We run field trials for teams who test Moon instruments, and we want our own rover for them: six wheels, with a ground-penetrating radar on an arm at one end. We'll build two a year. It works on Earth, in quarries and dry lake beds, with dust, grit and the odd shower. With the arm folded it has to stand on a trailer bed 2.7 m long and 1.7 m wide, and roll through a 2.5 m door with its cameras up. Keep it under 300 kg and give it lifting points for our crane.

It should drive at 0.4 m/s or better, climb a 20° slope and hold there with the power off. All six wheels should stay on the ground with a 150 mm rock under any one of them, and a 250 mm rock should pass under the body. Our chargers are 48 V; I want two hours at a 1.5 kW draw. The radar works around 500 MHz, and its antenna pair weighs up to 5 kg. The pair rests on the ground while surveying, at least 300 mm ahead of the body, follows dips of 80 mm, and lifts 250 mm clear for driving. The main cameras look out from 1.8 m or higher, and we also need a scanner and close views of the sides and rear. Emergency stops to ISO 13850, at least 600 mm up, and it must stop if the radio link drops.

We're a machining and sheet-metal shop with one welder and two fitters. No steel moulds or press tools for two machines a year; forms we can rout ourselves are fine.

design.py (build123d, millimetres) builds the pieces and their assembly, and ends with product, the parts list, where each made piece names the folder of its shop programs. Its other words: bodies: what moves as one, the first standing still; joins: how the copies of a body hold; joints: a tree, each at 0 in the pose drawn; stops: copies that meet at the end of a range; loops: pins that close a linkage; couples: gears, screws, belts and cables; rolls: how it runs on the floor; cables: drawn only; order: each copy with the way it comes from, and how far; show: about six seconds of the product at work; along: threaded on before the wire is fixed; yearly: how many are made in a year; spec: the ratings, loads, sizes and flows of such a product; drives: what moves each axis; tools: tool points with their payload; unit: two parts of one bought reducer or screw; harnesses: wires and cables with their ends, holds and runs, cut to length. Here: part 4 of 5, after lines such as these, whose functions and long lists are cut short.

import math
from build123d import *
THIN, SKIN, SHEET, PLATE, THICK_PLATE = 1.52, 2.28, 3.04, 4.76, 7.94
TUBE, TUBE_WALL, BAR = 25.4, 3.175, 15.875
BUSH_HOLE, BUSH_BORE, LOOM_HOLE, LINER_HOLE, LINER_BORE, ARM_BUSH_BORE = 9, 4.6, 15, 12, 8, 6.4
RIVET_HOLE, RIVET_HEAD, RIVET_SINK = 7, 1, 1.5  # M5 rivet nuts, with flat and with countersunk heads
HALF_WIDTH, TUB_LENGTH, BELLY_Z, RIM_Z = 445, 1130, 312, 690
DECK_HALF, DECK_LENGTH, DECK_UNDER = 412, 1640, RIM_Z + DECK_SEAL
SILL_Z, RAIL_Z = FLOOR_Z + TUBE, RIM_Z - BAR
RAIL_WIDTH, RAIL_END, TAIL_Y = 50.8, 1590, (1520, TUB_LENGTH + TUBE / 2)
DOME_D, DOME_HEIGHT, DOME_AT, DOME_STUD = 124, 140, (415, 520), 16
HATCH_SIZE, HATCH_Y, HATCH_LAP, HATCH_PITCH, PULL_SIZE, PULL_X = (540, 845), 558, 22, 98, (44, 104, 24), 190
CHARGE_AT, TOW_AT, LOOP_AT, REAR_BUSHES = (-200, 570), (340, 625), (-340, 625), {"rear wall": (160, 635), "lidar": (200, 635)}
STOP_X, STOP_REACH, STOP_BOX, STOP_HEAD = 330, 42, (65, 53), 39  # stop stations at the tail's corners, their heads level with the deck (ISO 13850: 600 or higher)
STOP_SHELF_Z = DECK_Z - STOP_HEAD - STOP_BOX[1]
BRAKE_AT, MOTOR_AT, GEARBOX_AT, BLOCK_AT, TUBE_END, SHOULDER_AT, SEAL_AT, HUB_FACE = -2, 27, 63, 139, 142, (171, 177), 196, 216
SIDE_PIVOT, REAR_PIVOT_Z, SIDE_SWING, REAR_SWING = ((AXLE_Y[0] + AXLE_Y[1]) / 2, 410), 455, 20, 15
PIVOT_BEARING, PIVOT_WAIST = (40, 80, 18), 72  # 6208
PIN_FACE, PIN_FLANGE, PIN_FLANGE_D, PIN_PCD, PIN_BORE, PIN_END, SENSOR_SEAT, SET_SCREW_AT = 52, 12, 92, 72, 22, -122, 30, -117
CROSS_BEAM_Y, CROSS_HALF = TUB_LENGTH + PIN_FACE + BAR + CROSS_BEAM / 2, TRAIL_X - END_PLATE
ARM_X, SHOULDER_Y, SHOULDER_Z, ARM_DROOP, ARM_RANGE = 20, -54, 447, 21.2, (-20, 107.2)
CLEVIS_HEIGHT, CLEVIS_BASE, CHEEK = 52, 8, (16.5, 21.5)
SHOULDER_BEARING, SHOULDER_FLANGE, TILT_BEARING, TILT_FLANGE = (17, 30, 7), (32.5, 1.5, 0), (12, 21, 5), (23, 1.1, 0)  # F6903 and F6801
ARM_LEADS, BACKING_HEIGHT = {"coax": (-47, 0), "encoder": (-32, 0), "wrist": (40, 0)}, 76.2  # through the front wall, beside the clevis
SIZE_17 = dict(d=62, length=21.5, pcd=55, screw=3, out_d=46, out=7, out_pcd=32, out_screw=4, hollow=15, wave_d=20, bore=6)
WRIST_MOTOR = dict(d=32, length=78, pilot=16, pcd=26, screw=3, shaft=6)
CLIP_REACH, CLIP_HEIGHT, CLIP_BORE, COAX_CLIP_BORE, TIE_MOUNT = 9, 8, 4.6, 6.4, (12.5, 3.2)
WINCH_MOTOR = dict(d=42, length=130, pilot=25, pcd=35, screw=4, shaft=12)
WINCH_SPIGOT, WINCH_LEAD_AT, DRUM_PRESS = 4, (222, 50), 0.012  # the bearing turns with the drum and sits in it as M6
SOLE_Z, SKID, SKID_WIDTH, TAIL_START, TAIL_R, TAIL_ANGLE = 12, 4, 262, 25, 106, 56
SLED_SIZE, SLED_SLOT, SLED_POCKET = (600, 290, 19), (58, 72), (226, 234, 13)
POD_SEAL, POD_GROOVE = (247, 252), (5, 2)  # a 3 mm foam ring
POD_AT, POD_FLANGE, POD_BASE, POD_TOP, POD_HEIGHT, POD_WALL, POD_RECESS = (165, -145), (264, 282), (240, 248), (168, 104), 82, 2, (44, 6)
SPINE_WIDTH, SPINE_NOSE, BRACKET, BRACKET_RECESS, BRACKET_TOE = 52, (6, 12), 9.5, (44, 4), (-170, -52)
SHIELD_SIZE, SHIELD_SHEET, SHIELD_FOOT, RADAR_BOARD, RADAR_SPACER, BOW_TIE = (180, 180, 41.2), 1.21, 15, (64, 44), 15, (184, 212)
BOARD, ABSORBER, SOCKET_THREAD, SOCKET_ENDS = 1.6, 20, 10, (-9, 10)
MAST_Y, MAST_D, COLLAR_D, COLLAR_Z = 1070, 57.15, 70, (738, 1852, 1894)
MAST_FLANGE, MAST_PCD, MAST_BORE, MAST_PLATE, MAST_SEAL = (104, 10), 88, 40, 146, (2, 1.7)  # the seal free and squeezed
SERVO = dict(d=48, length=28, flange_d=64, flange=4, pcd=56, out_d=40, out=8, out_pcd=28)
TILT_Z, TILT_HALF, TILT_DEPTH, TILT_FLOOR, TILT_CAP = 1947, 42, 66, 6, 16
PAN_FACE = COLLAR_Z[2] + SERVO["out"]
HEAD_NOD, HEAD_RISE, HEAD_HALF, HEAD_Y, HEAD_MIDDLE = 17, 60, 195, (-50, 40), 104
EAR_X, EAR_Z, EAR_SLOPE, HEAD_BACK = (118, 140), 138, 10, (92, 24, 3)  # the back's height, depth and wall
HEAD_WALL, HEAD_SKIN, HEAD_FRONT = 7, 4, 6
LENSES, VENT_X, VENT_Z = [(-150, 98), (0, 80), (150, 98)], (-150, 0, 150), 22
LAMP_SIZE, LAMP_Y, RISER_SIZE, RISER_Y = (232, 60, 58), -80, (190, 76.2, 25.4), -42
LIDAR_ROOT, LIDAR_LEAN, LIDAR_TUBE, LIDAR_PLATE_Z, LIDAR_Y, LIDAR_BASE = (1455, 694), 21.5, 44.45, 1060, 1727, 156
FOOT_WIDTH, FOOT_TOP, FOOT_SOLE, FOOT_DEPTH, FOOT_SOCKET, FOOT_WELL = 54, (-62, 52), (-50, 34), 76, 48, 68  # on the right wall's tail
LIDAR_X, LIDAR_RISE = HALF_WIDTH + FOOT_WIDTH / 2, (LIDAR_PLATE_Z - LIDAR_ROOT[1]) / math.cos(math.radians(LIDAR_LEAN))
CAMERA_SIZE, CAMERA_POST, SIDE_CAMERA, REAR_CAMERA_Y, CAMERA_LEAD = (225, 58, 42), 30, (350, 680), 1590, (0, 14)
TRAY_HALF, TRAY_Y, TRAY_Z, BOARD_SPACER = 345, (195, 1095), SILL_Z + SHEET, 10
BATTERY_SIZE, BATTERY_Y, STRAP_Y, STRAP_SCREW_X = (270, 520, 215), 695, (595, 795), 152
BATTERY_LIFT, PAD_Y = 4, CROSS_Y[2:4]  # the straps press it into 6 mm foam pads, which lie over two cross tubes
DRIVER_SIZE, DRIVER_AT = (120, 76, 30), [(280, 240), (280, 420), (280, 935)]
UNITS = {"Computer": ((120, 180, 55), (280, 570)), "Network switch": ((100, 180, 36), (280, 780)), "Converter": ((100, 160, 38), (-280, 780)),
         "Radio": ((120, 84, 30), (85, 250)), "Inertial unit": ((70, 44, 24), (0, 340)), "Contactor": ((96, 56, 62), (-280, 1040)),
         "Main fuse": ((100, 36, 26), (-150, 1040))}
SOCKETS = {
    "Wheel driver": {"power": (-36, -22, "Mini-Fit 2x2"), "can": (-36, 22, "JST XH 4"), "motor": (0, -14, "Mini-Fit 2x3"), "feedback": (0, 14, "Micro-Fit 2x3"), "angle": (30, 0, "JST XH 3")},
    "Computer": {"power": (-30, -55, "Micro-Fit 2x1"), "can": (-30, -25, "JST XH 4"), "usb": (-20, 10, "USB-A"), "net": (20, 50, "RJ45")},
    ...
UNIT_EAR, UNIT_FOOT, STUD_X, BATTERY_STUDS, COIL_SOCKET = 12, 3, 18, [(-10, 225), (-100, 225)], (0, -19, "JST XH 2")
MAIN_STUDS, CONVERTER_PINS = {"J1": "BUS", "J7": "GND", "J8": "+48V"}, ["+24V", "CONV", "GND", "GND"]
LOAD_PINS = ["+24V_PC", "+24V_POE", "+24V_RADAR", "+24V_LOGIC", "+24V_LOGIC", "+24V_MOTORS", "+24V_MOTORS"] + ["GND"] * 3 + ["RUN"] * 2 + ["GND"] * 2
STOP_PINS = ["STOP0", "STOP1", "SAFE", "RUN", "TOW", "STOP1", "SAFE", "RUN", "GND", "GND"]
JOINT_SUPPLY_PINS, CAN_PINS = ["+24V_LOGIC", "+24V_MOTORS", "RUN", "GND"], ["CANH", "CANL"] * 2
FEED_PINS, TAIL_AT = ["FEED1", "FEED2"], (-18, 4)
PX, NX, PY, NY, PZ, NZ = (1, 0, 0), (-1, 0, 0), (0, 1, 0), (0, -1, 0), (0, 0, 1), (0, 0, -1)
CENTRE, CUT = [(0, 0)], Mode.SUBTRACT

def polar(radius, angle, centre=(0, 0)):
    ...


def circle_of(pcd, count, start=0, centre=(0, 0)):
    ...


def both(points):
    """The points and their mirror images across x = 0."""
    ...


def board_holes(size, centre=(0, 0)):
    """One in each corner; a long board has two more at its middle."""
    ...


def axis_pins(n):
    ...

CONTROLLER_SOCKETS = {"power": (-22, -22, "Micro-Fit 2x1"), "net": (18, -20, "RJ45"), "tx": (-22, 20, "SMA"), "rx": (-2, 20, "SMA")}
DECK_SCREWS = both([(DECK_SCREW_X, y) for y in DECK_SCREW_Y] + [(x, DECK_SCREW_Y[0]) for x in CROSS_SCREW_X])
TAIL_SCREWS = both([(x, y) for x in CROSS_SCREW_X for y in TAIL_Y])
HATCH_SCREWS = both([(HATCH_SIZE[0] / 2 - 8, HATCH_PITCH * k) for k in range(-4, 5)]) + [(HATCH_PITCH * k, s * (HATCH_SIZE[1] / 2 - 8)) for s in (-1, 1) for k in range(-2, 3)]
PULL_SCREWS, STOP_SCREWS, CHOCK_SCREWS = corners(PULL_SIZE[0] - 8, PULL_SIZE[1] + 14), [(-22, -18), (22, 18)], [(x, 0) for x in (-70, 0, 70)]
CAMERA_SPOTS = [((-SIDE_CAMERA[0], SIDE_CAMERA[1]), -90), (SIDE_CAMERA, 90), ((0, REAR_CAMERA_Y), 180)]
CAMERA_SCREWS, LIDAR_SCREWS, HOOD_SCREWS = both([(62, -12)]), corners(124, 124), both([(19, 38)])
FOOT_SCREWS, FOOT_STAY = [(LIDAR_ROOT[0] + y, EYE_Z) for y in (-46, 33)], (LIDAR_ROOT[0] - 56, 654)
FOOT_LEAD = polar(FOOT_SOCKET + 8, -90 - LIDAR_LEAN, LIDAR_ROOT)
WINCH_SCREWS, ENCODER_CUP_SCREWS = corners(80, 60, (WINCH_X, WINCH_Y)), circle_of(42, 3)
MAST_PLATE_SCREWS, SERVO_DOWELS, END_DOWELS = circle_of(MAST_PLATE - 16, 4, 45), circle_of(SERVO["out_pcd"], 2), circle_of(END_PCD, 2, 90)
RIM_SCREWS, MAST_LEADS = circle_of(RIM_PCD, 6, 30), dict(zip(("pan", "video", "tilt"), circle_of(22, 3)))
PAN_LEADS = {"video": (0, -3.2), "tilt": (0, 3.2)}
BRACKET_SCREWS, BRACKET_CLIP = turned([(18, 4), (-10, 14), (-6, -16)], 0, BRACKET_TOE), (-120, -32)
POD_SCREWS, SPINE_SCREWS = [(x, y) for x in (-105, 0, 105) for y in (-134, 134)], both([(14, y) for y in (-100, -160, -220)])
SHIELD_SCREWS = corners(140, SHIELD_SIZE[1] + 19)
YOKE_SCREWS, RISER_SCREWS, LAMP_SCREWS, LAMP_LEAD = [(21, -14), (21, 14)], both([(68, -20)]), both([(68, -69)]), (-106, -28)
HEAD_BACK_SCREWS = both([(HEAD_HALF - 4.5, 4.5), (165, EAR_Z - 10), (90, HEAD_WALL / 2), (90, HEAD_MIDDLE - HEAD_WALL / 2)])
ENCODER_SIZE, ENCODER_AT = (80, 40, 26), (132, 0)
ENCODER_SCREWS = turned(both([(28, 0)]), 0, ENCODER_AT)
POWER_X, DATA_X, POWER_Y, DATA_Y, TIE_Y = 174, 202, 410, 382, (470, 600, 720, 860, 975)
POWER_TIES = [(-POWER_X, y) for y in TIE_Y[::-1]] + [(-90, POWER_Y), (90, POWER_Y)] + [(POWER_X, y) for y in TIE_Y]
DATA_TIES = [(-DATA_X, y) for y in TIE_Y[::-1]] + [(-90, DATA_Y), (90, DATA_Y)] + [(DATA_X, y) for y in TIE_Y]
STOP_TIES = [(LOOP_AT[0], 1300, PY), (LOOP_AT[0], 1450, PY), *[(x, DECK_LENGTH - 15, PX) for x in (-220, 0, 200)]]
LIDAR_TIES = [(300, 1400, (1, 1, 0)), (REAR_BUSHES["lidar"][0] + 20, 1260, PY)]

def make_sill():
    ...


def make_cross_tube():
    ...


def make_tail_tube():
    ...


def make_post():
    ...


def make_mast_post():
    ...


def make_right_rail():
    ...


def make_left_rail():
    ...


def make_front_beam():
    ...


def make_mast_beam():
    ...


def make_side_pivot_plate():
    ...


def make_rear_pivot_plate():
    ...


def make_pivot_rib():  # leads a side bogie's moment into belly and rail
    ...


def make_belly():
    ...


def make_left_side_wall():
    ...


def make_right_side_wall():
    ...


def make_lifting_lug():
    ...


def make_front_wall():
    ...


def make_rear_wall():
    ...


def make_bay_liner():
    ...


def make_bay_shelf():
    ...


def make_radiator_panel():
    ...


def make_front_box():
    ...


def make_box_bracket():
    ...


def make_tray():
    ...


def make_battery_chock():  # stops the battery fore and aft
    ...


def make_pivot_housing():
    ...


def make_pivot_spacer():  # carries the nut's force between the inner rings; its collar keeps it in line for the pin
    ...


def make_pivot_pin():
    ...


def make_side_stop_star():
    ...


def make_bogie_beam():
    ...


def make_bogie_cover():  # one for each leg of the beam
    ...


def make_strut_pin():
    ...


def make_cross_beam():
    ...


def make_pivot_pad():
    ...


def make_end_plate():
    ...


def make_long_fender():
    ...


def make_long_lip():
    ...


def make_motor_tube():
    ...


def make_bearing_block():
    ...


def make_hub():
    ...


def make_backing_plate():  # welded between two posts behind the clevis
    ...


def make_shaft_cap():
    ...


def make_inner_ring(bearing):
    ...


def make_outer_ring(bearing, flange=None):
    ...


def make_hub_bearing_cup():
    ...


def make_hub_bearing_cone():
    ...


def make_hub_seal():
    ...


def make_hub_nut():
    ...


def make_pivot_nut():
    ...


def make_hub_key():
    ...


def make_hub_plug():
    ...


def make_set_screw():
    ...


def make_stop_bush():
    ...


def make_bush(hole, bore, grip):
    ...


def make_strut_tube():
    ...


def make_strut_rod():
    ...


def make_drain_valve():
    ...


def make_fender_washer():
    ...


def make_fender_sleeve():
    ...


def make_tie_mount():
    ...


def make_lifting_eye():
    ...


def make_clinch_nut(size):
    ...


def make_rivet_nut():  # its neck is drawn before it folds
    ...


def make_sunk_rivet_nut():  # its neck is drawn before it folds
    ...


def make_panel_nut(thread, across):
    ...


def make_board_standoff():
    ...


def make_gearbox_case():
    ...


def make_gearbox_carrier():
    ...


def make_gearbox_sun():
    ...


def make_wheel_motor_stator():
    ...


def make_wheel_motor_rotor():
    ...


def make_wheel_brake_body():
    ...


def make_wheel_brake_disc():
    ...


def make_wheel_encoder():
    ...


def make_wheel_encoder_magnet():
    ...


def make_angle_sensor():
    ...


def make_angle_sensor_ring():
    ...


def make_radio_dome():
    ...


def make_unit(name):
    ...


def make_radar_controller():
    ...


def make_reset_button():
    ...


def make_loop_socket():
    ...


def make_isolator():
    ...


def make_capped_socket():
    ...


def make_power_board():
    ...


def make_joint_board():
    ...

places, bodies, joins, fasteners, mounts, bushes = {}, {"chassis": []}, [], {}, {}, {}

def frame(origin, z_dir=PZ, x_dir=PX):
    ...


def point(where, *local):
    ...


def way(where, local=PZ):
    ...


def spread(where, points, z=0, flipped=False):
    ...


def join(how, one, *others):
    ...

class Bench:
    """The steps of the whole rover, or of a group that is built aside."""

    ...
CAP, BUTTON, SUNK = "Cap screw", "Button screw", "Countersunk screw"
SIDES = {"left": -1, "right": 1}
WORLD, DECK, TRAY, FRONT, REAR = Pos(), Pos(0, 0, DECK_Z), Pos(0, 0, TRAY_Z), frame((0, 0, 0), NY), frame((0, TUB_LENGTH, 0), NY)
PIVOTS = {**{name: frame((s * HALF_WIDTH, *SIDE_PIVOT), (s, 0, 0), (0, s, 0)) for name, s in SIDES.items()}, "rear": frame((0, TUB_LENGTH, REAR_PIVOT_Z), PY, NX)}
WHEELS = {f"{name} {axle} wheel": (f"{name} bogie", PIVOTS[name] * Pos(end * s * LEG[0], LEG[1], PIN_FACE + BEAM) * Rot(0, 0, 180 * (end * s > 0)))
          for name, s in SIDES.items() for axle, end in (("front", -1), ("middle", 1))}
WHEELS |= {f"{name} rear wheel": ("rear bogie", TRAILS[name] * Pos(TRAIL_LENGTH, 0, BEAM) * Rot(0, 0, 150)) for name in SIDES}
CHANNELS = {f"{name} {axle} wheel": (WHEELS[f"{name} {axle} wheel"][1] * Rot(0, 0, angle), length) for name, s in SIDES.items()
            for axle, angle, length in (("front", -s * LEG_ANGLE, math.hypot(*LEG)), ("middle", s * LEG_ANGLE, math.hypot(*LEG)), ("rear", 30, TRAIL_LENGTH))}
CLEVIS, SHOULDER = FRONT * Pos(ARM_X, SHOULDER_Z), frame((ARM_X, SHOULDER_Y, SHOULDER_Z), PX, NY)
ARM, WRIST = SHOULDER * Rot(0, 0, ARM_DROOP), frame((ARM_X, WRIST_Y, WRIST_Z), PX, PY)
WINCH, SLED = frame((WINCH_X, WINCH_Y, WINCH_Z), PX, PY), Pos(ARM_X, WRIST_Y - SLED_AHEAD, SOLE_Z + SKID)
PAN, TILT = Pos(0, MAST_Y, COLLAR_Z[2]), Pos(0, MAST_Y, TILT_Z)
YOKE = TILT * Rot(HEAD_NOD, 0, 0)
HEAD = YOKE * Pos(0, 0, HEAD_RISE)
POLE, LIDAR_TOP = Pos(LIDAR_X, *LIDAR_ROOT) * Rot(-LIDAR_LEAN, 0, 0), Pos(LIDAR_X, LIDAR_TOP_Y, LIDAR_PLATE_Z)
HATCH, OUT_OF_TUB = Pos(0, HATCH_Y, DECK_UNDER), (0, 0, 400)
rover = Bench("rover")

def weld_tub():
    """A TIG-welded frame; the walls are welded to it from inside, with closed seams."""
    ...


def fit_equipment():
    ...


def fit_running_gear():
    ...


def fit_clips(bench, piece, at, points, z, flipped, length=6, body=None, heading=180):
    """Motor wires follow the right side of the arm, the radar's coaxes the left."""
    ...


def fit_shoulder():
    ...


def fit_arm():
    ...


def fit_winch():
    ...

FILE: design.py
def fit_antenna():
    antenna, top, floor = Bench("antenna", "antenna"), SLED_SIZE[2], SLED_SIZE[2] - SLED_POCKET[2]
    bracket = WRIST * Pos(0, 0, -SPINE_WIDTH / 2)
    sled = antenna.put("Sled", SLED)
    for spot, board in zip(both([POD_AT]), ("Pulser board", "Receiver board")):
        pod, skid = SLED * Pos(*spot), SLED * Pos(spot[0], 0, -SKID)
        antenna.put("Skid", skid, NZ)
        antenna.screws(SUNK, 4, 12, pod, POD_SCREWS, -SKID, True)
        antenna.put("Bow tie board", pod * Pos(0, 0, floor))
        for layer in (0, ABSORBER):
            antenna.put("Absorber", pod * Pos(0, 0, floor + BOARD + layer))
        can, shield = pod * Pos(0, 0, floor + BOARD), Bench(f"{board.split()[0].lower()} shield", "antenna")
        shield.put("Shield", can)
        shield.many("Radar spacer", spread(can, board_holes(RADAR_BOARD), SHIELD_SIZE[2]))
        shield.screws(BUTTON, 3, 6, can, board_holes(RADAR_BOARD), SHIELD_SIZE[2] - SHIELD_SHEET, True)
        shield.put(board, can * Pos(0, 0, SHIELD_SIZE[2] + RADAR_SPACER))
        shield.screws(BUTTON, 3, 6, can, board_holes(RADAR_BOARD), SHIELD_SIZE[2] + RADAR_SPACER + BOARD)
        antenna.group(shield)
        antenna.screws(BUTTON, 2.5, 8, can, SHIELD_SCREWS, SHIELD_SHEET)
        join("glue", sled, antenna.put("Cover gasket", pod * Pos(0, 0, top - POD_GROOVE[1]), travel=100))
        cover, recess = Bench(f"{board.split()[0].lower()} cover", "antenna"), pod * Pos(0, 0, top + POD_HEIGHT - POD_RECESS[1])
        cover.put("Antenna cover", pod * Pos(0, 0, top))
        cover.put("Radar socket", recess)
        cover.put("Socket nut", recess * Pos(0, 0, -POD_WALL - 5), NZ, 80)
        antenna.group(cover)
        antenna.screws(BUTTON, 4, 12, pod, POD_SCREWS, top + POD_WALL)
    spine = Bench("spine", "antenna")
    spine.put("Spine", SLED * Pos(0, 0, top))
    spine.put("Wrist bracket", bracket, NX)
    spine.screws(BUTTON, 5, 25, bracket, BRACKET_SCREWS, -BRACKET, True)
    fit_clips(spine, "Coax clip", bracket, [BRACKET_CLIP], -BRACKET, True, heading=0)
    antenna.group(spine)
    antenna.screws(SUNK, 5, 30, SLED, SPINE_SCREWS, 0, True)
    rover.group(antenna, NX, 3)
    rover.beyond((0, -160, 0))
    rover.screws(BUTTON, 4, 20, bracket, circle_of(SIZE_17["out_pcd"], 6), BRACKET_RECESS[1] - BRACKET, True, "antenna")
    join("press", "Wrist bracket-1", *rover.many("Wrist cap", spread(bracket, CENTRE, -BRACKET, True), travel=20, body="antenna"))


def fit_deck():
    join("press", "Front beam-1", rover.put("Cable liner", Pos(*WINCH_LEAD_AT, RAIL_Z) * Rot(180, 0, 0), travel=25))
    rover.beyond((0, 120, 0), OUT_OF_TUB)
    join("glue", rover.put("Deck gasket", Pos(0, 0, RIM_Z)), "Left rail-1", "Right rail-1", "Front beam-1")
    rover.many("Deck washer", spread(WORLD, DECK_SCREWS + WINCH_SCREWS, RIM_Z))
    deck = Bench("deck")
    plate = deck.put("Deck", Pos(0, 0, DECK_UNDER))
    ring = deck.put("Hatch ring", HATCH * Pos(0, 0, -SHEET), NZ)
    shelves = spread(WORLD, both([(STOP_X, DECK_LENGTH)]), STOP_SHELF_Z)
    join("weld", plate, ring, *deck.many("Stop bracket", shelves, NZ))
    deck.nuts("Rivet nut", ring, spread(HATCH, HATCH_SCREWS))
    join("glue", ring, deck.put("Hatch gasket", HATCH))
    for k, (spot, angle) in enumerate(CAMERA_SPOTS, 1):
        at = DECK * Pos(*spot) * Rot(0, 0, angle)
        deck.cable_bushes(plate, {f"camera {k}": at * Pos(*CAMERA_LEAD)}, piece="Deck gland")
        deck.many("Camera post", spread(at, CAMERA_SCREWS))
        deck.unit([("Deck camera", "chassis"), ("Deck camera window", "chassis")], at * Pos(0, 0, CAMERA_POST))
        deck.screws(CAP, 5, 40, at, CAMERA_SCREWS, -SHEET, True)
    for shelf, angle in zip(shelves, (0, 180)):
        at = shelf * Pos(0, STOP_REACH) * Rot(0, 0, angle)
        deck.unit([("Stop box", "chassis"), ("Stop button", "chassis", at * Pos(0, 0, STOP_BOX[1]))], at, travel=120)
        deck.screws(CAP, 4, 10, at, STOP_SCREWS, -SHEET, True)
    deck.tie_mounts(plate, {f"{name} {k}": frame((x, y, DECK_UNDER), NZ, along) for name, ties in (("stop", STOP_TIES), ("lidar", LIDAR_TIES)) for k, (x, y, along) in enumerate(ties)})
    rover.group(deck, travel=120)
    rover.screws(BUTTON, 5, 12, DECK, DECK_SCREWS)
    rover.screws(BUTTON, 5, 20, DECK, TAIL_SCREWS)


def fit_lidar():
    mast, scanner, wall = Bench("lidar mast"), Pos(LIDAR_X, LIDAR_Y, LIDAR_PLATE_Z), frame((HALF_WIDTH, 0, 0), PX, PY)
    rover.cable_bushes("Right side wall-1", {"lidar foot": spread(wall, [FOOT_LEAD], -SKIN, True)[0]}, 20)
    rover.beyond((0, 0, -60))
    tube = mast.put("Lidar mast", POLE)
    join("weld", tube, mast.put("Lidar plate", LIDAR_TOP))
    join("glue", tube, mast.put("Lidar foot", POLE, way(POLE, NZ), 80))
    mast.put("Lidar hood", LIDAR_TOP * Pos(0, 0, THICK_PLATE))
    mast.screws("Tapping screw", 2.9, 16, LIDAR_TOP, HOOD_SCREWS, 0, True)
    mast.put("Lidar", scanner * Pos(0, 0, THICK_PLATE))
    mast.screws(BUTTON, 5, 16, scanner, LIDAR_SCREWS, 0, True)
    rover.group(mast, PX, 20)
    rover.beyond((0, 0, 200))
    rover.screws(CAP, 8, 70, wall, FOOT_SCREWS, FOOT_WIDTH)
    rover.screws(BUTTON, 6, 16, wall, [FOOT_STAY], -SKIN, True)
    rover.beyond((0, 0, -60))


def camera_head():
    head, front, lamp = Bench("head", "head"), HEAD * Plane.XZ.location, Bench("lamp", "head")
    face, inside, top, behind = -HEAD_Y[0], -HEAD_Y[0] - HEAD_FRONT, HEAD_MIDDLE + RISER_SIZE[2], way(HEAD, PY)
    housing = head.put("Head housing", HEAD)
    join("glue", housing, *head.many("Lens window", spread(front, LENSES, face - 3)), *head.many("Vent patch", spread(front, [(x, VENT_Z) for x in VENT_X], inside, True), travel=80))
    head.cable_bushes(housing, {"head": HEAD * Pos(0, 0, HEAD_WALL)}, 12)
    head.cable_bushes(housing, {"lamp": HEAD * Pos(*LAMP_LEAD, HEAD_MIDDLE)})
    head.tie_mounts(housing, {name: HEAD * frame((30, y, HEAD_MIDDLE - HEAD_WALL), NZ) for name, y in (("head", 28), ("lamp", 8))})
    head.many("Head camera", spread(front, LENSES, inside), behind, 80)
    head.screws(CAP, 3, 8, front, [p for lens in LENSES for p in circle_of(32, 2, 45, lens)], inside - 4, True)
    head.put("Video encoder", HEAD * Pos(*ENCODER_AT, HEAD_WALL), behind, 80)
    head.screws(BUTTON, 4, 12, HEAD, ENCODER_SCREWS, 0, True)
    lamp.put("Lamp riser", HEAD * Pos(0, RISER_Y, top - RISER_SIZE[2] / 2))
    lamp.put("Lamp bar", HEAD * Pos(0, 0, top))
    lamp.put("Lamp elbow", HEAD * Pos(0, 0, top), behind)
    lamp.screws(CAP, 4, 10, HEAD, LAMP_SCREWS, top - TUBE_WALL, True)
    lamp.beyond(way(HEAD, (0, 0, -30)))
    head.group(lamp)
    head.screws(CAP, 4, 10, HEAD, RISER_SCREWS, HEAD_MIDDLE + TUBE_WALL)
    head.beyond(way(HEAD, (0, 0, 30)))
    return head


def fit_mast():
    mast, root, collar = Bench("mast"), Pos(0, MAST_Y, RAIL_Z), DECK * Pos(0, MAST_Y)
    foot = mast.put("Mast foot", root)
    join("glue", mast.put("Mast", root * Pos(0, 0, 6), travel=80), foot, mast.put("Mast cap", Pos(0, MAST_Y, COLLAR_Z[1])))
    rover.group(mast)
    rover.screws(CAP, 8, 25, root, circle_of(MAST_PCD, 6), MAST_FLANGE[1])
    rover.put("Mast seal", collar, travel=COLLAR_Z[2] - RIM_Z)
    rover.put("Mast plate", collar * Pos(0, 0, MAST_SEAL[1]), travel=COLLAR_Z[2] - RIM_Z)
    rover.screws(BUTTON, 4, 8, collar, MAST_PLATE_SCREWS, MAST_SEAL[1] + SKIN)
    flange, output = circle_of(SERVO["pcd"], 4, 45), circle_of(SERVO["out_pcd"], 4, 45)
    rover.unit([("Servo case", "chassis"), ("Servo output", "pan block")], PAN)
    rover.screws(CAP, 3, 10, PAN, flange, SERVO["flange"])
    pan_block, cheek = Bench("tilt housing", "pan block"), Bench("driven cheek", "head")  # their dowels are pressed in on the bench, so no blow goes through an actuator's bearing
    housing = pan_block.put("Tilt housing", TILT)
    join("press", housing, *pan_block.many("Servo dowel", spread(PAN, SERVO_DOWELS, SERVO["out"] - 5), NZ))
    rover.group(pan_block)
    rover.screws(CAP, 3, 12, PAN, output, SERVO["out"] + TILT_FLOOR, body="pan block")
    bush = rover.put("Loom bush", Pos(0, MAST_Y, PAN_FACE + TILT_FLOOR), travel=80, body="pan block")
    right, left = frame((TILT_HALF, 0, 0), PX, PY), frame((-TILT_HALF, 0, 0), NX, NY)
    rover.unit([("Servo case", "pan block"), ("Servo output", "head", YOKE * right)], TILT * right)
    rover.screws(CAP, 3, 8, TILT * right, flange, SERVO["flange"], body="pan block")
    outer, inner = rover.unit([("Tilt bearing outer", "pan block"), ("Tilt bearing inner", "head")], TILT * left * Pos(0, 0, TILT_FLANGE[1]) * Rot(180, 0, 0), NX)
    join("press", housing, bush, outer)
    join("press", inner, rover.put("Tilt pin", YOKE * left, body="head"))
    driven, idle = (YOKE * Rot(0, 0, angle) * Pos(TILT_HALF + SERVO["out"], 0) for angle in (0, 180))
    join("press", cheek.put("Yoke cheek", driven), *cheek.many("Servo dowel", spread(YOKE * right, SERVO_DOWELS, SERVO["out"] - 5), NX))
    rover.group(cheek, PX, 60)
    rover.put("Yoke cheek", idle, NX, body="head")
    rover.put("Tilt cap", YOKE * right * Pos(0, 0, SERVO["out"] + SHEET), body="head")
    rover.screws(BUTTON, 3, 25, YOKE * right, output, SERVO["out"] + SHEET + TILT_CAP, body="head")
    rover.screws(BUTTON, 3, 8, YOKE * left, output, SERVO["out"] + SHEET, body="head")
    rover.group(camera_head())
    rover.screws(CAP, 4, 10, HEAD, both([(TILT_HALF + SERVO["out"] + x, y) for x, y in YOKE_SCREWS]), -SHEET, True, "head")
    back = HEAD * Plane.XZ.location * Pos(0, 0, -HEAD_Y[1])
    rover.put("Head back", back, way(HEAD, PY), body="head")
    rover.screws(BUTTON, 3, 10, back, [p for p in HEAD_BACK_SCREWS if p[1] > HEAD_BACK[0]], -HEAD_BACK[2], True, "head")
    rover.screws(CAP, 3, 30, back, [p for p in HEAD_BACK_SCREWS if p[1] < HEAD_BACK[0]], -HEAD_BACK[1], True, "head")
    join("press", "Mast beam-1", *rover.many("Mast bush", spread(root, CENTRE, -BAR, True), travel=25))
    rover.beyond((0, -200, 0), OUT_OF_TUB)


def close_up():
    join("glue", "Tray-1", *rover.many("Battery pad", spread(TRAY, [(0, y) for y in PAD_Y]), travel=380))
    stand = TRAY * Pos(0, BATTERY_Y, BATTERY_LIFT)
    battery = rover.put("Battery", stand, travel=480)
    rover.beyond((0, -1000, 0))
    rover.many("Battery strap", spread(TRAY, [(0, y) for y in STRAP_Y]), travel=380)
    rover.screws(BUTTON, 6, 12, TRAY, both([(STRAP_SCREW_X, y) for y in STRAP_Y]), SKIN)
    join("press", battery, *rover.many("Pole boot", spread(stand, BATTERY_STUDS, BATTERY_SIZE[2]), travel=160))
    hatch = Bench("hatch")
    hatch.put("Hatch", HATCH * Pos(0, 0, RIVET_HEAD))
    for pull in spread(HATCH, both([(PULL_X, 0)]), RIVET_HEAD + SKIN):
        hatch.put("Hatch pull", pull)
        hatch.screws(BUTTON, 3, 6, pull, PULL_SCREWS, 2)
    rover.group(hatch)
    rover.beyond((800, 0, 0))
    rover.screws(BUTTON, 5, 20, HATCH, HATCH_SCREWS, RIVET_HEAD + SKIN)
    rover.beyond((0, 0, 100), (800, 0, 0))


for stage in (weld_tub, fit_equipment, fit_running_gear, fit_shoulder, fit_arm, fit_antenna, fit_deck, fit_winch, fit_lidar, fit_mast, close_up):
    stage()


# Wiring
# 48 V, 33 A, 53 A for seconds: battery > 50 A main fuse > isolator > contactor > power board > six 10 A fuses > wheel drivers, 4.3 A each (Battery lead, Fuse link, Isolator link, Main feed, Power loom).
# 24 V, 12 A at most: isolator > power board > 350 W converter > power board > computer 2 A, network switch 3.4 A, radar 0.4 A, joint boards 2.8 and 1.2 A, stop loop 2.1 A (Converter lead, Power loom).
# 5 V and 3.3 V are made on the joint boards and in the wheel drivers. PoE from the switch feeds radio, lidar, deck cameras and the head's video encoder.
# Two stop buttons (Stop lead), the radio's contact and a self-holding relay in series feed RUN: the contactor, the joint motors' relay, the joint brakes, and each wheel driver's torque enable and brake supply.
# A break anywhere takes the power off every motor and every brake, and it stays off until the reset button is pressed and the computer enables the drives anew.
# For towing, 24 V from outside on the tow socket lifts the six wheel brakes (Power loom).
# Each wheel's motor, brake and encoder go to its driver (a wheel loom each); three drivers also read the bogie angle sensors.
# Winch and wrist motors with brakes and encoders, and the shoulder's encoder, go to Joint board-1 (Winch lead, Arm loom, Shoulder lead), pan and tilt to Joint board-2 (Pan lead, Tilt lead).
# The encoders are absolute, the motors' over many turns, and speak SSI over RS-422. Axis 1 of a joint board gives 1.8 A (winch; spare on the mast's board), axes 2 and 3 give 0.85 A; each brake has a 0.5 A fuse.
# One CAN bus, terminated in Wheel driver-3 and on Joint board-2, links computer, wheel drivers and joint boards; inertial unit by USB, aerials by coax (Data loom, Aerial lead).
# The radar controller feeds pulser and receiver with 12 V over their coaxes (Radar coax, Pulser tail, Receiver tail); the video encoder feeds head cameras and lamp (Head loom, Lamp lead).

harnesses = []
SSI_COLOURS = ("red", "black", "green", "yellow", "grey", "pink")
INSIDE_DONE, DECK_ON = "@antenna", "@deck"


def spot_of(copy):
    piece, number = copy.rsplit("-", 1)
    return places[piece][int(number) - 1]


def end(copy, by, at, out, row=None, **more):
    """A plug or terminal, in the coordinates of the piece that carries it."""
    where = spot_of(copy)
    return {"on": copy, "by": by, "at": point(where, *at), "out": way(where, out), **({"row": way(where, row)} if row else {}), **more}


def socket(unit, name, number=1, **more):
    x, y, plug = SOCKETS[unit][name]
    size = {"Wheel driver": DRIVER_SIZE, "Video encoder": ENCODER_SIZE}.get(unit) or UNITS[unit][0]
    return end(f"{unit}-{number}", plug, (x, y, size[2]), PZ, PX, **more)


def radar_socket(name, **more):
    x, y, plug = CONTROLLER_SOCKETS[name]
    return end("Radar controller-1", plug, (x, y, 0), NZ, PX, **more)


def stud(unit, side, out, stacked=0):
    return end(f"{unit}-1", "ring M6", (side * STUD_X, 0, UNITS[unit][0][2] + 4 + stacked), out, PZ)


def pole(number, out, stacked=0):
    return end("Battery-1", "ring M8", (*BATTERY_STUDS[number], BATTERY_SIZE[2] + 5 + stacked), out, PZ, after="Battery strap-1")


def header(board, ref, **more):
    return {"board": board, "ref": ref, **more}


def axis_plug(board, n):
    return header(f"Joint board-{board}", f"J{n + 2}", keyed="numbered sleeves", fitted_in_place=True)


def tie(name, d):
    where = spot_of(mounts[name])
    return {"tie": mounts[name], "at": point(where, 0, 0, TIE_MOUNT[1] + d / 2), "along": way(where, PX)}


def bush(name):
    where = spot_of(bushes[name])
    return {"by": bushes[name], "at": point(where, 0, 0, -2), "along": way(where)}


def mast_hole(name):
    where = spot_of("Mast bush-1")
    return {"by": "Mast bush-1", "at": point(where, *MAST_LEADS[name], -3), "along": way(where), "after": "Mast bush-1"}


def clips(*pieces):
    row = [(f"{piece}-{n}", where) for piece in pieces for n, where in enumerate(places[piece], 1)]
    return {f"c{k}": {"by": copy, "at": point(where, 0, CLIP_REACH, CLIP_HEIGHT), "along": way(where, PX)} for k, (copy, where) in enumerate(row, 1)}


def fork(where, at, along):
    return {"at": point(where, *at), "along": way(where, along)}


def trunk(ties, sizes):
    return {f"t{k}": {"tie": "Tray-1", "at": [x, y, TRAY_Z + d / 2], "along": list(PY if y in TIE_Y else PX)} for k, ((x, y), d) in enumerate(zip(ties, sizes))}


def along_ties(ties, d):
    """The trunk's run, led straight from tie to tie and round the battery's corners."""
    run = ["t0"]
    for k, (a, b) in enumerate(zip(ties, ties[1:]), 1):
        corner = (max(a[0], b[0], key=abs), min(a[1], b[1])) if a[0] != b[0] and a[1] != b[1] else a
        run += [((a[0] + b[0] + corner[0]) / 3, (a[1] + b[1] + corner[1]) / 3, TRAY_Z + d / 2 + 1), f"t{k}"]
    return run


def ethernet(start, finish):
    return {"kind": "Cat6 slim flex, AWG28", "d": 3.6, "from": start, "to": finish, "amps": 0.5}


def coax(start, finish, kind="coax RG178", d=1.8):
    return {"kind": kind, "d": d, "from": start, "to": finish, "amps": 0.1}


def pair(net, start, pins, finish, far_pins, size, amps):
    return [[name, f"{start}.{a}", f"{finish}.{b}", f"{size} {colour}", amps] for name, a, b, colour in zip((net, "GND"), pins, far_pins, ("red", "black"))]


def axis_wires(n, motor, size="AWG28 PTFE", amps=0.7):
    kinds = zip(axis_pins(n), ("red", "black", "orange", "brown"), (amps, amps, 0.1, 0.1))
    return [[net, f"j{n}.{k}", f"{motor}.{k}", f"{size} {colour}", load] for k, (net, colour, load) in enumerate(kinds, 1)]


def axis_cable(n, motor):
    cores = [[net, str(k), str(k), colour, 0.05] for k, (net, colour) in enumerate(zip(axis_pins(n)[4:], SSI_COLOURS), 5)]
    return {"kind": "6x0.05 screened robot cable, twisted pairs", "d": 2.8, "from": f"j{n}", "to": motor, "cores": cores}


def harness(name, after, ends, holds, runs, wires=(), cables=(), covers=()):
    """Puts the free lengths between the ends and holds of each run."""
    lengths, laid = iter(FREE_LENGTHS.get(name, ())), []
    for k, run in enumerate(runs):
        via = [item for stop in run[:-1] for item in ([stop, next(lengths, 0)] if isinstance(stop, str) else [list(stop)])] + [run[-1]]
        laid.append({"via": via, "cover": covers[k]} if k < len(covers) else via)
    harnesses.append({"name": name, "after": after, "ends": ends, "holds": holds, "runs": laid, "wires": list(wires), "cables": list(cables)})


def wire_battery():
    isolator = lambda x, out: end("Isolator-1", "ring M5", (x, 0, -30), out, NZ)
    terminal = lambda ref: header("Power board-1", ref, by="ring M5", out=list(PX))
    heavy = lambda net, start, finish, colour="red", amps=33: [net, start, finish, f"10 mm2 silicone {colour}", amps]
    harness("Battery lead", INSIDE_DONE, {"plus": pole(0, PY), "fuse": stud("Main fuse", 1, PX)}, {},
            [["plus", (-15, 1005, 520), (-50, 1035, 410), "fuse"]], [heavy("BATTERY", "plus.1", "fuse.1")])
    harness("Fuse link", INSIDE_DONE, {"fuse": stud("Main fuse", -1, (-1, 1, 0)), "switch": isolator(-7, NX)}, {"t": tie("fuse link", 6.5)},
            [["fuse", "t", "switch"]], [heavy("FUSED", "fuse.1", "switch.1")])
    harness("Isolator link", INSIDE_DONE, {"switch": isolator(7, NY), "contactor": stud("Contactor", -1, NX)}, {},
            [["switch", "contactor"]], [heavy("+48V", "switch.1", "contactor.1")])
    ends = {**{name: terminal(ref) for name, ref in zip(("drives", "return", "converter"), MAIN_STUDS)},
            "bus": stud("Contactor", 1, NY), "live": stud("Contactor", -1, NY, 2), "minus": pole(1, NY)}
    harness("Main feed", INSIDE_DONE, ends, {"y": fork(WORLD, (-175, 700, 420), (-0.3, 1, 0)), "t": tie("feed", 11), "z": fork(WORLD, (-265, 920, 450), PY)},
            [["drives", "y", "t", "z", "bus"], ["z", "live"], ["converter", "y"], ["return", "y"], ["y", (-160, 780, 560), "minus"]],
            [heavy("BUS", "bus.1", "drives.1", amps=26), heavy("GND", "minus.1", "return.1", "black"), heavy("+48V", "live.1", "converter.1", "orange", 6.7)])
    harness("Charge lead", INSIDE_DONE, {"socket": end("Charge socket-1", "solder", (0, 0, -22), NZ, PX, pitch=9), "fuse": stud("Main fuse", -1, NY, 2), "minus": pole(1, PY, 2)},
            {"y": fork(WORLD, (CHARGE_AT[0], 1060, CHARGE_AT[1]), NY)}, [["socket", "y", (-180, 990, 500), (-168, 980, 420), "fuse"], ["y", "minus"]],
            [heavy("FUSED", "socket.1", "fuse.1", amps=15), heavy("GND", "socket.2", "minus.1", "black", 15)])
    harness("Converter lead", INSIDE_DONE, {"board": header("Power board-1", "J3"), "in": socket("Converter", "in"), "out": socket("Converter", "out")},
            {"y": fork(TRAY, (-305, 695, 80), PY)}, [["board", "y", "out"], ["y", "in"]],
            pair("+24V", "board", (1, 3), "out", (1, 2), "AWG14", 12) + pair("CONV", "board", (2, 4), "in", (1, 2), "AWG16", 6.7))

def wire_power():
    panel = lambda piece, by, z, pitch: end(f"{piece}-1", by, (0, 0, z), NZ, PX, pitch=pitch)
    ends = {**{name: header("Power board-1", ref) for name, ref in (("drives", "J2"), ("loads", "J4"), ("loop", "J5"), ("enable", "J6"))},
            **{f"d{k}": socket("Wheel driver", "power", k) for k in range(1, 7)}, "computer": socket("Computer", "power"), "switch": socket("Network switch", "power"),
            "radar": radar_socket("power"), "arm": header("Joint board-1", "J1"), "mast": header("Joint board-2", "J1"), "radio": socket("Radio", "stop"),
            "buttons": panel("Loop socket", "solder", -22, 5), "reset": panel("Reset button", "screw", -47, 10), "tow": panel("Tow socket", "solder", -22, 9),
            "coil": end("Contactor-1", COIL_SOCKET[2], (*COIL_SOCKET[:2], UNITS["Contactor"][0][2]), PZ, PX)}
    holds = trunk(POWER_TIES, (4, 7, 7, 13, 16, 15, 15, 12, 9, 8, 8, 6)) | {"front": tie("radar supply", 3), "left": tie("loop", 2.6), "right": tie("tow", 2.6)}
    branches = {"drives": "t3", "enable": "t3", "loads": "t4", "loop": "t4", "d1": "t5", "d2": "t4", "d3": "t1", "d4": "t6", "d5": "t7", "d6": "t10", "computer": "t7", "switch": "t8",
                "arm": "t5", "mast": "t11", "radio": "t5", "coil": "t0"}
    runs = [along_ties(POWER_TIES, 14), *[[hold, name] for name, hold in branches.items()], ["t0", (-220, 1020, 450), "left", "buttons"], ["t11", (300, 1030, 450), "reset"],
            ["t11", (300, 1080, 440), "right", "tow"], ["t7", "front", (270, 140, 420), "radar"]]
    wires = [wire for k in range(1, 7) for wire in pair(f"DRIVE{k}", "drives", (k, k + 6), f"d{k}", (1, 2), "AWG16", 4.3)]
    wires += [[net, f"enable.{k + 6 * n}", f"d{k}.{n + 3}", f"AWG22 {colour}", 0.27] for k in range(1, 7) for n, (net, colour) in enumerate((("RUN", "yellow"), ("RELEASE", "violet")))]
    for k, (load, amps) in enumerate((("computer", 2), ("switch", 3.4), ("radar", 0.4)), 1):
        wires += pair(LOAD_PINS[k - 1], "loads", (k, k + 7), load, (1, 2), "AWG20", amps)
    for board, pins, currents in (("arm", (4, 6, 11, 13), (0.1, 2.7, 0.2, 3)), ("mast", (5, 7, 12, 14), (0.1, 1.1, 0.2, 1.4))):
        kinds = zip(JOINT_SUPPLY_PINS, pins, ("red", "red", "yellow", "black"), currents)
        wires += [[net, f"loads.{pin}", f"{board}.{k}", f"AWG20 {colour}", amps] for k, (net, pin, colour, amps) in enumerate(kinds, 1)]
    for k, (contact, amps) in enumerate((("buttons", 2.1), ("radio", 2.1), ("reset", 0.2), ("coil", 0.1), ("tow", 1.5))):
        wires += [[STOP_PINS[k + 5 * n], f"loop.{k + 5 * n + 1}", f"{contact}.{n + 1}", "AWG22 yellow", amps] for n in (0, 1)]
    harness("Power loom", INSIDE_DONE, ends, holds, runs, wires, covers=["ties"] * len(runs))
    station = lambda k: end(f"Stop box-{k}", "screw", (STOP_BOX[0] / 2 + 16, 0, STOP_BOX[1] / 2), PX, PY, pitch=2)  # the terminals lie behind the gland
    harness("Stop lead", DECK_ON, {"plug": end("Loop socket-1", "M12 4", (0, 0, 14), PZ, PX), "left": station(1), "right": station(2)},
            {f"t{k}": tie(f"stop {k}", 3.6) for k in range(len(STOP_TIES))}, [["plug", "t0", "t1", (LOOP_AT[0] + 10, TAIL_Y[0], RIM_Z - TUBE - 5), "t2", "t3", "t4", "right"], ["t2", "left"]],
            [[net, start, finish, "AWG22 yellow", 2.1] for net, start, finish in (("STOP0", "plug.1", "left.1"), ("BETWEEN", "left.2", "right.1"), ("STOP1", "right.2", "plug.2"))], covers=["sleeve"] * 2)


def wire_data():
    aerial = lambda k: end(f"Radio dome-{k}", "lead", (0, 0, -12), NZ)
    port = lambda k, **more: socket("Network switch", f"p{k}", keyed="any port serves", **more)
    camera = lambda k: end(f"Deck camera-{k}", "lead", (*CAMERA_LEAD, -12), NZ)
    bridges = lambda d, *numbers: {f"t{k}": trunk(DATA_TIES, [d] * len(DATA_TIES))[f"t{k}"] for k in numbers}
    ends = {**{f"d{k}": socket("Wheel driver", "can", k) for k in range(1, 7)}, "computer": socket("Computer", "can"), "arm": header("Joint board-1", "J2"), "mast": header("Joint board-2", "J2", keyed="numbered sleeves")}
    runs = [["d3", "t1", "t2", "t3", "t4", "d2"], ["d2", (-185, 310, 385), "d1"], ["d1", "arm"], ["arm", "m1", "d4"], ["d4", (185, 350, 385), "d5"], ["d5", "computer"],
            ["computer", "m2", "m3", "d6"], ["d6", "mast"]]
    harness("CAN bus", INSIDE_DONE, ends, bridges(2.2, 1, 2, 3, 4) | {f"m{k}": tie(f"bus {k}", 2.2) for k in (1, 2, 3)}, runs,
            cables=[{"kind": "2x0.14 twisted pair", "d": 2.2, "from": run[0], "to": run[-1], "cores": [["CANH", "3", "1", "yellow", 0.05], ["CANL", "4", "2", "green", 0.05]]} for run in runs])
    ends = {"usb": socket("Computer", "usb"), "inertial": socket("Inertial unit", "usb"), "p1": port(1), "p2": port(2), "radio": socket("Radio", "net"), "radar": radar_socket("net"),
            "aerial": socket("Radio", "right", keyed="either aerial serves"), "dome": aerial(2)}
    harness("Data loom", INSIDE_DONE, ends, bridges(7, 6, 7, 8, 9) | {"front": tie("front data", 3.6)},
            [["t9", "t8", "t7", "t6"], ["p1", "t9"], ["p2", "t9"], ["usb", "t7"], ["dome", (380, 540, 450), (230, 650, 440), "t8"], ["t7", "front", (300, 140, 420), "radar"],
             ["t6", "radio"], ["t6", "inertial"], ["t6", "aerial"]],
            cables=[{"kind": "USB cable", "d": 3.2, "from": "usb", "to": "inertial", "amps": 0.2}, ethernet("p1", "radio"), ethernet("p2", "radar"), coax("aerial", "dome")], covers=["ties"])
    harness("Aerial lead", INSIDE_DONE, {"aerial": socket("Radio", "left", keyed="either aerial serves"), "dome": aerial(1)}, bridges(1.8, 5),
            [["dome", (-330, 480, 470), "t5", "aerial"]], cables=[coax("aerial", "dome")])
    harness("Computer patch", INSIDE_DONE, {"port": port(5), "computer": socket("Computer", "net")}, {}, [["port", "computer"]], cables=[ethernet("port", "computer")])
    for k, name, number, holds, run in (
            (1, "Left", 4, {"t": tie("left camera", 3.6), "u": tie("camera crossing", 3.6), **bridges(3.6, 0, 10, 11)},
             ["t", (-215, 820, 420), "t0", (-150, 1075, 348), "u", (155, 1010, 350), "t11", "t10"]),
            (2, "Right", 6, {"t": tie("right camera", 3.6)}, ["t"]),
            (3, "Rear", 7, {"w": bush("rear wall"), "t": tie("rear camera", 3.6)}, [(10, 1530, 640), "w", (200, 1090, 620), "t", (300, 1000, 480)])):
        harness(f"{name} camera lead", DECK_ON, {"camera": camera(k), "port": port(number, fitted_in_place=True)}, holds | {"g": bush(f"camera {k}")}, [["camera", "g", *run, "port"]], cables=[ethernet("camera", "port")])
    harness("Lidar lead", "@lidar mast", {"lidar": end("Lidar-1", "lead", (0, -LIDAR_BASE / 2, 14), NY), "port": port(3, fitted_in_place=True)},
            {"g": bush("lidar foot"), "t0": tie("lidar 0", 3.6), "t1": tie("lidar 1", 3.6), "w": bush("lidar"), "t": tie("lidar", 3.6)},
            [["lidar", point(LIDAR_TOP, 0, 0, 0), point(POLE, 0, 0, 200), point(POLE, 8, 0, -20), "g", "t0", "t1", "w", (240, 1085, 620), "t", (300, 1000, 490), "port"]], cables=[ethernet("lidar", "port")])


def wire_wheels():
    for k, (wheel, (bogie, at)) in enumerate(WHEELS.items(), 1):
        name, axle, _ = wheel.split()
        s, (channel, length), pivot = SIDES[name], CHANNELS[wheel], PIVOTS[bogie.split()[0]]
        driver = ("front", "middle", "rear").index(axle) + 1 + 3 * (s > 0)
        if axle == "rear":
            through = [point(channel, length, 0, -60), (s * 60, CROSS_BEAM_Y, REAR_PIVOT_Z), *[point(pivot, -s * 4.5, 0, z) for z in (PIN_FACE, PIN_END)]]
            split = fork(TRAY, (s * 235, 975, 85), (s * 0.7, -0.7, 0))
        else:
            ahead = 1 if axle == "middle" else -1
            through = [point(channel, length - 22, 0, -13), *[point(pivot, ahead * s * 4.5, 0, z) for z in (PIN_FACE - 10, PIN_END)]]
            split = fork(TRAY, (s * 235, DRIVER_AT[axle == "middle"][1] - ahead * 45, 85), (s * 0.7, ahead * 0.7, 0))
        ends = {"motor": end(f"Wheel motor stator-{k}", "lead", (35, 0, MOTOR_AT), NZ, PY), "brake": end(f"Wheel brake body-{k}", "lead", (*polar(28, -20), 4), (*polar(1, -20), 0), PZ),
                "encoder": end(f"Wheel encoder-{k}", "lead", (18, 0, BRAKE_AT - 8), PX),
                **{plug: socket("Wheel driver", name, driver, after="Angle sensor-3") for plug, name in (("power", "motor"), ("feedback", "feedback"))}}
        holds = {"y": fork(channel, (75, 0, -13), PX), **{f"t{n}": tie(f"{wheel} {n}", 6.4) for n in (1, 2, 3)}, "t4": tie(wheel, 6.4) | {"after": "Angle sensor-3"}, "z": split}
        wires = [[phase, f"motor.{n}", f"power.{n}", f"AWG20 silicone {colour}", 4.6] for n, (phase, colour) in enumerate(zip("UVW", ("yellow", "green", "blue")), 1)]
        wires += [[net, f"brake.{n}", f"power.{n + 3}", "AWG26 white", 0.25] for n, net in ((1, "BRAKE+"), (2, "BRAKE-"))]
        cores = [[net, str(n), str(n), colour, 0.05] for n, (net, colour) in enumerate(zip(("+5V", "GND", "CLOCK+", "CLOCK-", "DATA+", "DATA-"), ("red", "black", "green", "yellow", "grey", "pink")), 1)]
        harness(f"{wheel.capitalize()} loom", f"@{wheel} drive", ends, holds, [["y", "t1", "t2", "t3", *through, "t4", "z"], ["motor", point(at, 37, 0, -2), "y"], ["brake", "y"], ["encoder", "y"], ["z", "power"], ["z", "feedback"]],
                wires, [{"kind": "6x0.08 screened cable, twisted pairs", "d": 3.4, "from": "encoder", "to": "feedback", "cores": cores}], ["tape"])
    for k, (name, driver, out, route) in enumerate((("Left", 2, PY, []), ("Right", 5, PY, []), ("Rear", 6, NX, [(250, 990, 460)])), 1):
        harness(f"{name} angle lead", INSIDE_DONE, {"sensor": end(f"Angle sensor-{k}", "lead", (39 * out[0], 39 * out[1], -107), out, PZ), "driver": socket("Wheel driver", "angle", driver)}, {},
                [["sensor", *route, "driver"]], [[net, f"sensor.{n}", f"driver.{n}", f"AWG26 {colour}", 0.02] for n, (net, colour) in enumerate((("+5V", "red"), ("ANGLE", "white"), ("GND", "black")), 1)], covers=["twisted"])


def wire_arm():
    right, left = ARM_LEADS["wrist"][0], ARM_LEADS["coax"][0]
    harness("Winch lead", "@lidar mast", {"j1": axis_plug(1, 1), "motor": end("Winch motor-1", "lead", (0, 0, WINCH_MOTOR["length"]), PZ, PX)},
            {"g": bush("winch"), "t": tie("winch", 4.6), "u": tie("winch foot", 4.6)},
            [["motor", "g", (*WINCH_LEAD_AT, 640), "t", (45, 70, 480), (70, 150, 350), "u", "j1"]], axis_wires(1, "motor", "AWG26 PTFE", 1.3), [axis_cable(1, "motor")], ["braid"])
    harness("Shoulder lead", INSIDE_DONE, {"j2": axis_plug(1, 2), "encoder": end("Shoulder encoder-1", "lead", (-17.5, 0, -ARM_LEADS["encoder"][0] - CHEEK[1]), NX, PY)}, {"g": bush("encoder")},
            [["encoder", "g", "j2"]], cables=[axis_cable(2, "encoder")])
    ends = {"j3": axis_plug(1, 3), "wrist": end("Wrist motor-1", "lead", (0, -WRIST_MOTOR["d"] / 2, 16), NY, PZ)}
    harness("Arm loom", INSIDE_DONE, ends, {"t": tie("arm", 4.4), "g": bush("wrist"), **clips("Cable clip")},
            [["j3", "t", (ARM_X + right, 70, 350), (ARM_X + right, 50, 425), "g", point(SHOULDER, 0, 0, right + 3), "c1", "c2", point(ARM, 476, 5, 23), "c3", "wrist"]],
            axis_wires(3, "wrist"), [axis_cable(3, "wrist")], ["grey braid"])
    pod = lambda k, s: end(f"Radar socket-{k}", "SMA", (0, 0, SOCKET_ENDS[1]), PZ, exit=[s, 1, 0])
    ends = {**{name: radar_socket(name, keyed="coloured sleeves", fitted_in_place=True) for name in ("tx", "rx")}, "pulser": pod(1, 1), "receiver": pod(2, -1)}
    holds = {"t": tie("radar coax", 5.5), "g": bush("coax"), **clips("Coax clip")}
    runs = [["t", (ARM_X + left, 70, 530), "g", point(SHOULDER, 0, 0, left), "c1", "c2", point(ARM, 476, 5, -23), "c3", point(WRIST, 0, 0, -60), "c4"],
            ["tx", "t"], ["rx", "t"], ["c4", "pulser"], ["c4", "receiver"]]
    harness("Radar coax", INSIDE_DONE, ends, holds, runs, cables=[coax(*run, "coax RG316, double screen", 2.9) for run in (("tx", "pulser"), ("rx", "receiver"))], covers=["grey braid"])
    for k, board in enumerate(("Pulser", "Receiver"), 1):
        harness(f"{board} feed", f"@{board.lower()} shield", {"top": header(f"{board} board-1", "J2", out=list(NZ)), "wings": header(f"Bow tie board-{k}", "J1", out=list(PZ), after=f"Bow tie board-{k}")}, {},
                [["top", "wings"]], [[net, f"top.{n}", f"wings.{n}", "AWG28 PTFE white", 0.02] for n, net in enumerate(FEED_PINS, 1)], covers=["twisted"])
        ends = {"socket": end(f"Radar socket-{k}", "U.FL", (0, 0, SOCKET_ENDS[0]), NZ, PY, exit=list(PX)), "board": header(f"{board} board-1", "J1", exit=list(NY))}
        harness(f"{board} tail", f"@{board.lower()} shield", ends, {}, [["socket", point(spot_of(f"{board} board-1"), 15, -28, 12), "board"]], cables=[coax("socket", "board", "coax 1.37 mm, 50 ohm", 1.37)])


def wire_mast():
    neck = lambda name: {"n": {"by": "Loom bush-1", "at": point(spot_of("Loom bush-1"), *PAN_LEADS[name], -2), "along": list(PZ)}}  # the leads twist below it and bend above it
    for k, (n, name, radius, through) in enumerate(((3, "pan", 15, {}), (2, "tilt", 17, neck("tilt"))), 1):
        harness(f"{name.title()} lead", "Tilt cap-1", {f"j{n}": axis_plug(2, n), "servo": end(f"Servo case-{k}", "lead", (radius, 0, -SERVO["length"]), NZ, PY)},
                {"t": tie(name, 4.4), "g": mast_hole(name), **through}, [[f"j{n}", "t", (100, MAST_Y, 600), "g", *through, "servo"]],
                axis_wires(n, "servo", amps=0.55), [axis_cable(n, "servo")], ["braid"])
    ends = {"port": socket("Network switch", "p8", keyed="any port serves"),
            "video": end("Video encoder-1", "RJ45", (-ENCODER_SIZE[0] / 2, 0, ENCODER_SIZE[2] / 2), NX, PY, fitted_in_place=True)}
    harness("Video lead", "@head", ends, {"t": tie("video", 3.6), "g1": mast_hole("video"), **neck("video"), "g2": bush("head")},
            [["port", (230, 1050, 460), "t", (100, MAST_Y - 15, 600), "g1", "n", "g2", "video"]], cables=[ethernet("port", "video")])
    ends = {**{f"camera{k}": end(f"Head camera-{k}", "lead", (0, 0, -22), NZ) for k in (1, 2, 3)}, **{f"c{k}": socket("Video encoder", f"c{k}", keyed="numbered sleeves") for k in (1, 2, 3)}}
    harness("Head loom", "@lamp", ends, {"t": tie("head", 3.6), "y": fork(HEAD, (85, 20, 85), PX)},
            [["camera1", "t", "y"], ["camera2", "t"], ["camera3", "y"], *[["y", f"c{k}"] for k in (1, 2, 3)]], cables=[coax(f"camera{k}", f"c{k}") for k in (1, 2, 3)])
    harness("Lamp lead", "@lamp", {"lamp": end("Lamp elbow-1", "lead", (*LAMP_LEAD, -4), NZ, PX), "supply": socket("Video encoder", "lamp", fitted_in_place=True)},
            {"g": bush("lamp"), "t": tie("lamp", 2.8)}, [["lamp", "g", "t", "supply"]], pair("+12V", "supply", (1, 2), "lamp", (1, 2), "AWG24", 1))


# Free lengths between the ends and holds of each harness, run by run
FREE_LENGTHS = {
    "Battery lead": [325],
    "Fuse link": [165, 150],
    "Isolator link": [125],
    "Main feed": [125, 120, 165, 120, 125, 105, 115, 325],
    "Charge lead": [47, 265, 180],
    "Converter lead": [70, 59, 155],
    "Power loom": [120, 145, 125, 135, 115, 190, 120, 135, 125, 145, 120, 105, 100, 110, 100, 280, 105, 150, 300, 140, 120, 135, 175, 165, 140, 245, 165, 330, 125, 320, 350, 125, 315, 360],
    "Stop lead": [140, 155, 250, 230, 210, 125, 130],
    "CAN bus": [95, 145, 125, 135, 110, 255, 290, 160, 185, 255, 140, 185, 155, 170, 160],
    "Data loom": [122, 132, 165, 180, 150, 220, 410, 265, 355, 180, 145, 205],
    "Aerial lead": [420, 260],
    "Computer patch": [155],
    "Left camera lead": [20, 140, 445, 295, 255, 120, 155],
    "Right camera lead": [20, 140, 200],
    "Rear camera lead": [20, 525, 195, 390],
    "Lidar lead": [545, 170, 175, 150, 195, 390],
    "Left front wheel loom": [51, 79, 79, 388, 106, 80, 55, 62, 80, 100],
    "Left middle wheel loom": [51, 79, 79, 388, 110, 80, 70, 62, 100, 80],
    "Right front wheel loom": [51, 79, 79, 388, 106, 80, 70, 62, 100, 80],
    "Right middle wheel loom": [51, 79, 79, 388, 110, 80, 55, 62, 80, 100],
    "Left rear wheel loom": [51, 169, 169, 978, 160, 85, 75, 64, 75, 100],
    "Right rear wheel loom": [51, 169, 169, 973, 160, 85, 75, 64, 95, 80],
    "Left angle lead": [160],
    "Right angle lead": [160],
    "Rear angle lead": [355],
    "Winch lead": [66, 235, 325, 180],
    "Shoulder lead": [39, 270],
    "Arm loom": [170, 210, 215, 223, 203, 85],
    "Radar coax": [275, 230, 223, 213, 305, 250, 270, 160, 270],
    "Pulser feed": [60],
    "Pulser tail": [110],
    "Receiver feed": [60],
    "Receiver tail": [110],
    "Pan lead": [245, 230, 1242],
    "Tilt lead": [235, 240, 1250, 58],
    "Video lead": [390, 270, 1247, 107, 85],
    "Head loom": [215, 60, 70, 90, 47, 60, 80],
    "Lamp lead": [25, 165, 120],
}

for stage in (wire_battery, wire_power, wire_data, wire_wheels, wire_arm, wire_mast):
    stage()


def copies(piece, shape):
    return [spot * shape for spot in places[piece]]


if __name__ == "__main__":
    assembly = Compound(children=[
        *copies("Belly", make_belly()),  # Belly
        *copies("Sill", make_sill()),  # Sill
        *copies("Cross tube", make_cross_tube()),  # Cross tube
        *copies("Post", make_post()),  # Post
        *copies("Backing plate", make_backing_plate()),  # Backing plate
        *copies("Mast post", make_mast_post()),  # Mast post
        *copies("Side pivot plate", make_side_pivot_plate()),  # Side pivot plate
        *copies("Rear pivot plate", make_rear_pivot_plate()),  # Rear pivot plate
        *copies("Mast beam", make_mast_beam()),  # Mast beam
        *copies("Left rail", make_left_rail()),  # Left rail
        *copies("Right rail", make_right_rail()),  # Right rail
        *copies("Front beam", make_front_beam()),  # Front beam
        *copies("Tail tube", make_tail_tube()),  # Tail tube
        *copies("Left side wall", make_left_side_wall()),  # Left side wall
        *copies("Bay shelf", make_bay_shelf()),  # Bay shelf
        *copies("Bay liner", make_bay_liner()),  # Bay liner
        *copies("Pivot rib", make_pivot_rib()),  # Pivot rib
        *copies("Right side wall", make_right_side_wall()),  # Right side wall
        *copies("Front wall", make_front_wall()),  # Front wall
        *copies("Small clinch nut", make_clinch_nut(4)),  # Small clinch nut
        *copies("Large clinch nut", make_clinch_nut(6)),  # Large clinch nut
        *copies("Rear wall", make_rear_wall()),  # Rear wall
        *copies("Sunk rivet nut", make_sunk_rivet_nut()),  # Sunk rivet nut
        *copies("Rivet nut", make_rivet_nut()),  # Rivet nut
        *copies("Drain valve", make_drain_valve()),  # Drain valve
        *copies("Tray", make_tray()),  # Tray
        *copies("Battery chock", make_battery_chock()),  # Battery chock
        *copies("Tie mount", make_tie_mount()),  # Tie mount
        *copies("Wheel driver", make_unit("Wheel driver")),  # Wheel driver
        *copies("Computer", make_unit("Computer")),  # Computer
        *copies("Network switch", make_unit("Network switch")),  # Network switch
        *copies("Converter", make_unit("Converter")),  # Converter
        *copies("Radio", make_unit("Radio")),  # Radio
        *copies("Inertial unit", make_unit("Inertial unit")),  # Inertial unit
        *copies("Contactor", make_unit("Contactor")),  # Contactor
        *copies("Main fuse", make_unit("Main fuse")),  # Main fuse
        *copies("Board standoff", make_board_standoff()),  # Board standoff
        *copies("Power board", make_power_board()),  # Power board
        *copies("Joint board", make_joint_board()),  # Joint board
        *copies("Lifting eye", make_lifting_eye()),  # Lifting eye
        *copies("Lifting lug", make_lifting_lug()),  # Lifting lug
        *copies("Radio dome", make_radio_dome()),  # Radio dome
        *copies("Dome nut", make_panel_nut(DOME_STUD, 22)),  # Dome nut
        *copies("Isolator", make_isolator()),  # Isolator
        *copies("Panel nut", make_panel_nut(22, 27)),  # Panel nut
        *copies("Reset button", make_reset_button()),  # Reset button
        *copies("Charge socket", make_capped_socket()),  # Charge socket
        *copies("Tow socket", make_capped_socket()),  # Tow socket
        *copies("Loop socket", make_loop_socket()),  # Loop socket
        *copies("Cable bush", make_bush(BUSH_HOLE, BUSH_BORE, 6)),  # Cable bush
        *copies("Radiator panel", make_radiator_panel()),  # Radiator panel
        *copies("Box bracket", make_box_bracket()),  # Box bracket
        *copies("Radar controller", make_radar_controller()),  # Radar controller
        *copies("Front box", make_front_box()),  # Front box
        *copies("Pivot housing", make_pivot_housing()),  # Pivot housing
        *copies("Pivot bearing outer", make_outer_ring(PIVOT_BEARING)),  # Pivot bearing outer
        *copies("Pivot bearing inner", make_inner_ring(PIVOT_BEARING)),  # Pivot bearing inner
        *copies("Pivot spacer", make_pivot_spacer()),  # Pivot spacer
        *copies("Stop bush", make_stop_bush()),  # Stop bush
        *copies("Bogie beam", make_bogie_beam()),  # Bogie beam
        *copies("Bearing block", make_bearing_block()),  # Bearing block
        *copies("Hub bearing cup", make_hub_bearing_cup()),  # Hub bearing cup
        *copies("Hub bearing cone", make_hub_bearing_cone()),  # Hub bearing cone
        *copies("Hub seal", make_hub_seal()),  # Hub seal
        *copies("Hub", make_hub()),  # Hub
        *copies("Hub nut", make_hub_nut()),  # Hub nut
        *copies("Hub plug", make_hub_plug()),  # Hub plug
        *copies("Gearbox case", make_gearbox_case()),  # Gearbox case
        *copies("Gearbox carrier", make_gearbox_carrier()),  # Gearbox carrier
        *copies("Gearbox sun", make_gearbox_sun()),  # Gearbox sun
        *copies("Hub key", make_hub_key()),  # Hub key
        *copies("Wheel motor stator", make_wheel_motor_stator()),  # Wheel motor stator
        *copies("Wheel motor rotor", make_wheel_motor_rotor()),  # Wheel motor rotor
        *copies("Wheel brake body", make_wheel_brake_body()),  # Wheel brake body
        *copies("Wheel brake disc", make_wheel_brake_disc()),  # Wheel brake disc
        *copies("Wheel encoder", make_wheel_encoder()),  # Wheel encoder
        *copies("Wheel encoder magnet", make_wheel_encoder_magnet()),  # Wheel encoder magnet
        *copies("Motor tube", make_motor_tube()),  # Motor tube
        *copies("Pivot pin", make_pivot_pin()),  # Pivot pin
        *copies("Side stop star", make_side_stop_star()),  # Side stop star
        *copies("Pin bush", make_bush(PIN_BORE, 18, 6)),  # Pin bush
        *copies("Bogie cover", make_bogie_cover()),  # Bogie cover
        *copies("Long fender", make_long_fender()),  # Long fender
        *copies("Long lip", make_long_lip()),  # Long lip
        *copies("Fender washer", make_fender_washer()),  # Fender washer
        *copies("Fender sleeve", make_fender_sleeve()),  # Fender sleeve
        *copies("Strut pin", make_strut_pin()),  # Strut pin
        *copies("Strut tube", make_strut_tube()),  # Strut tube
        *copies("Strut rod", make_strut_rod()),  # Strut rod
        *copies("Shaft cap", make_shaft_cap()),  # Shaft cap
        *copies("Pivot nut", make_pivot_nut()),  # Pivot nut
        *copies("Angle sensor", make_angle_sensor()),  # Angle sensor
        *copies("Angle sensor ring", make_angle_sensor_ring()),  # Angle sensor ring
        *copies("Set screw", make_set_screw()),  # Set screw
        *copies("Cross beam", make_cross_beam()),  # Cross beam
        *copies("Pivot pad", make_pivot_pad()),  # Pivot pad
        *copies("End plate", make_end_plate()),  # End plate
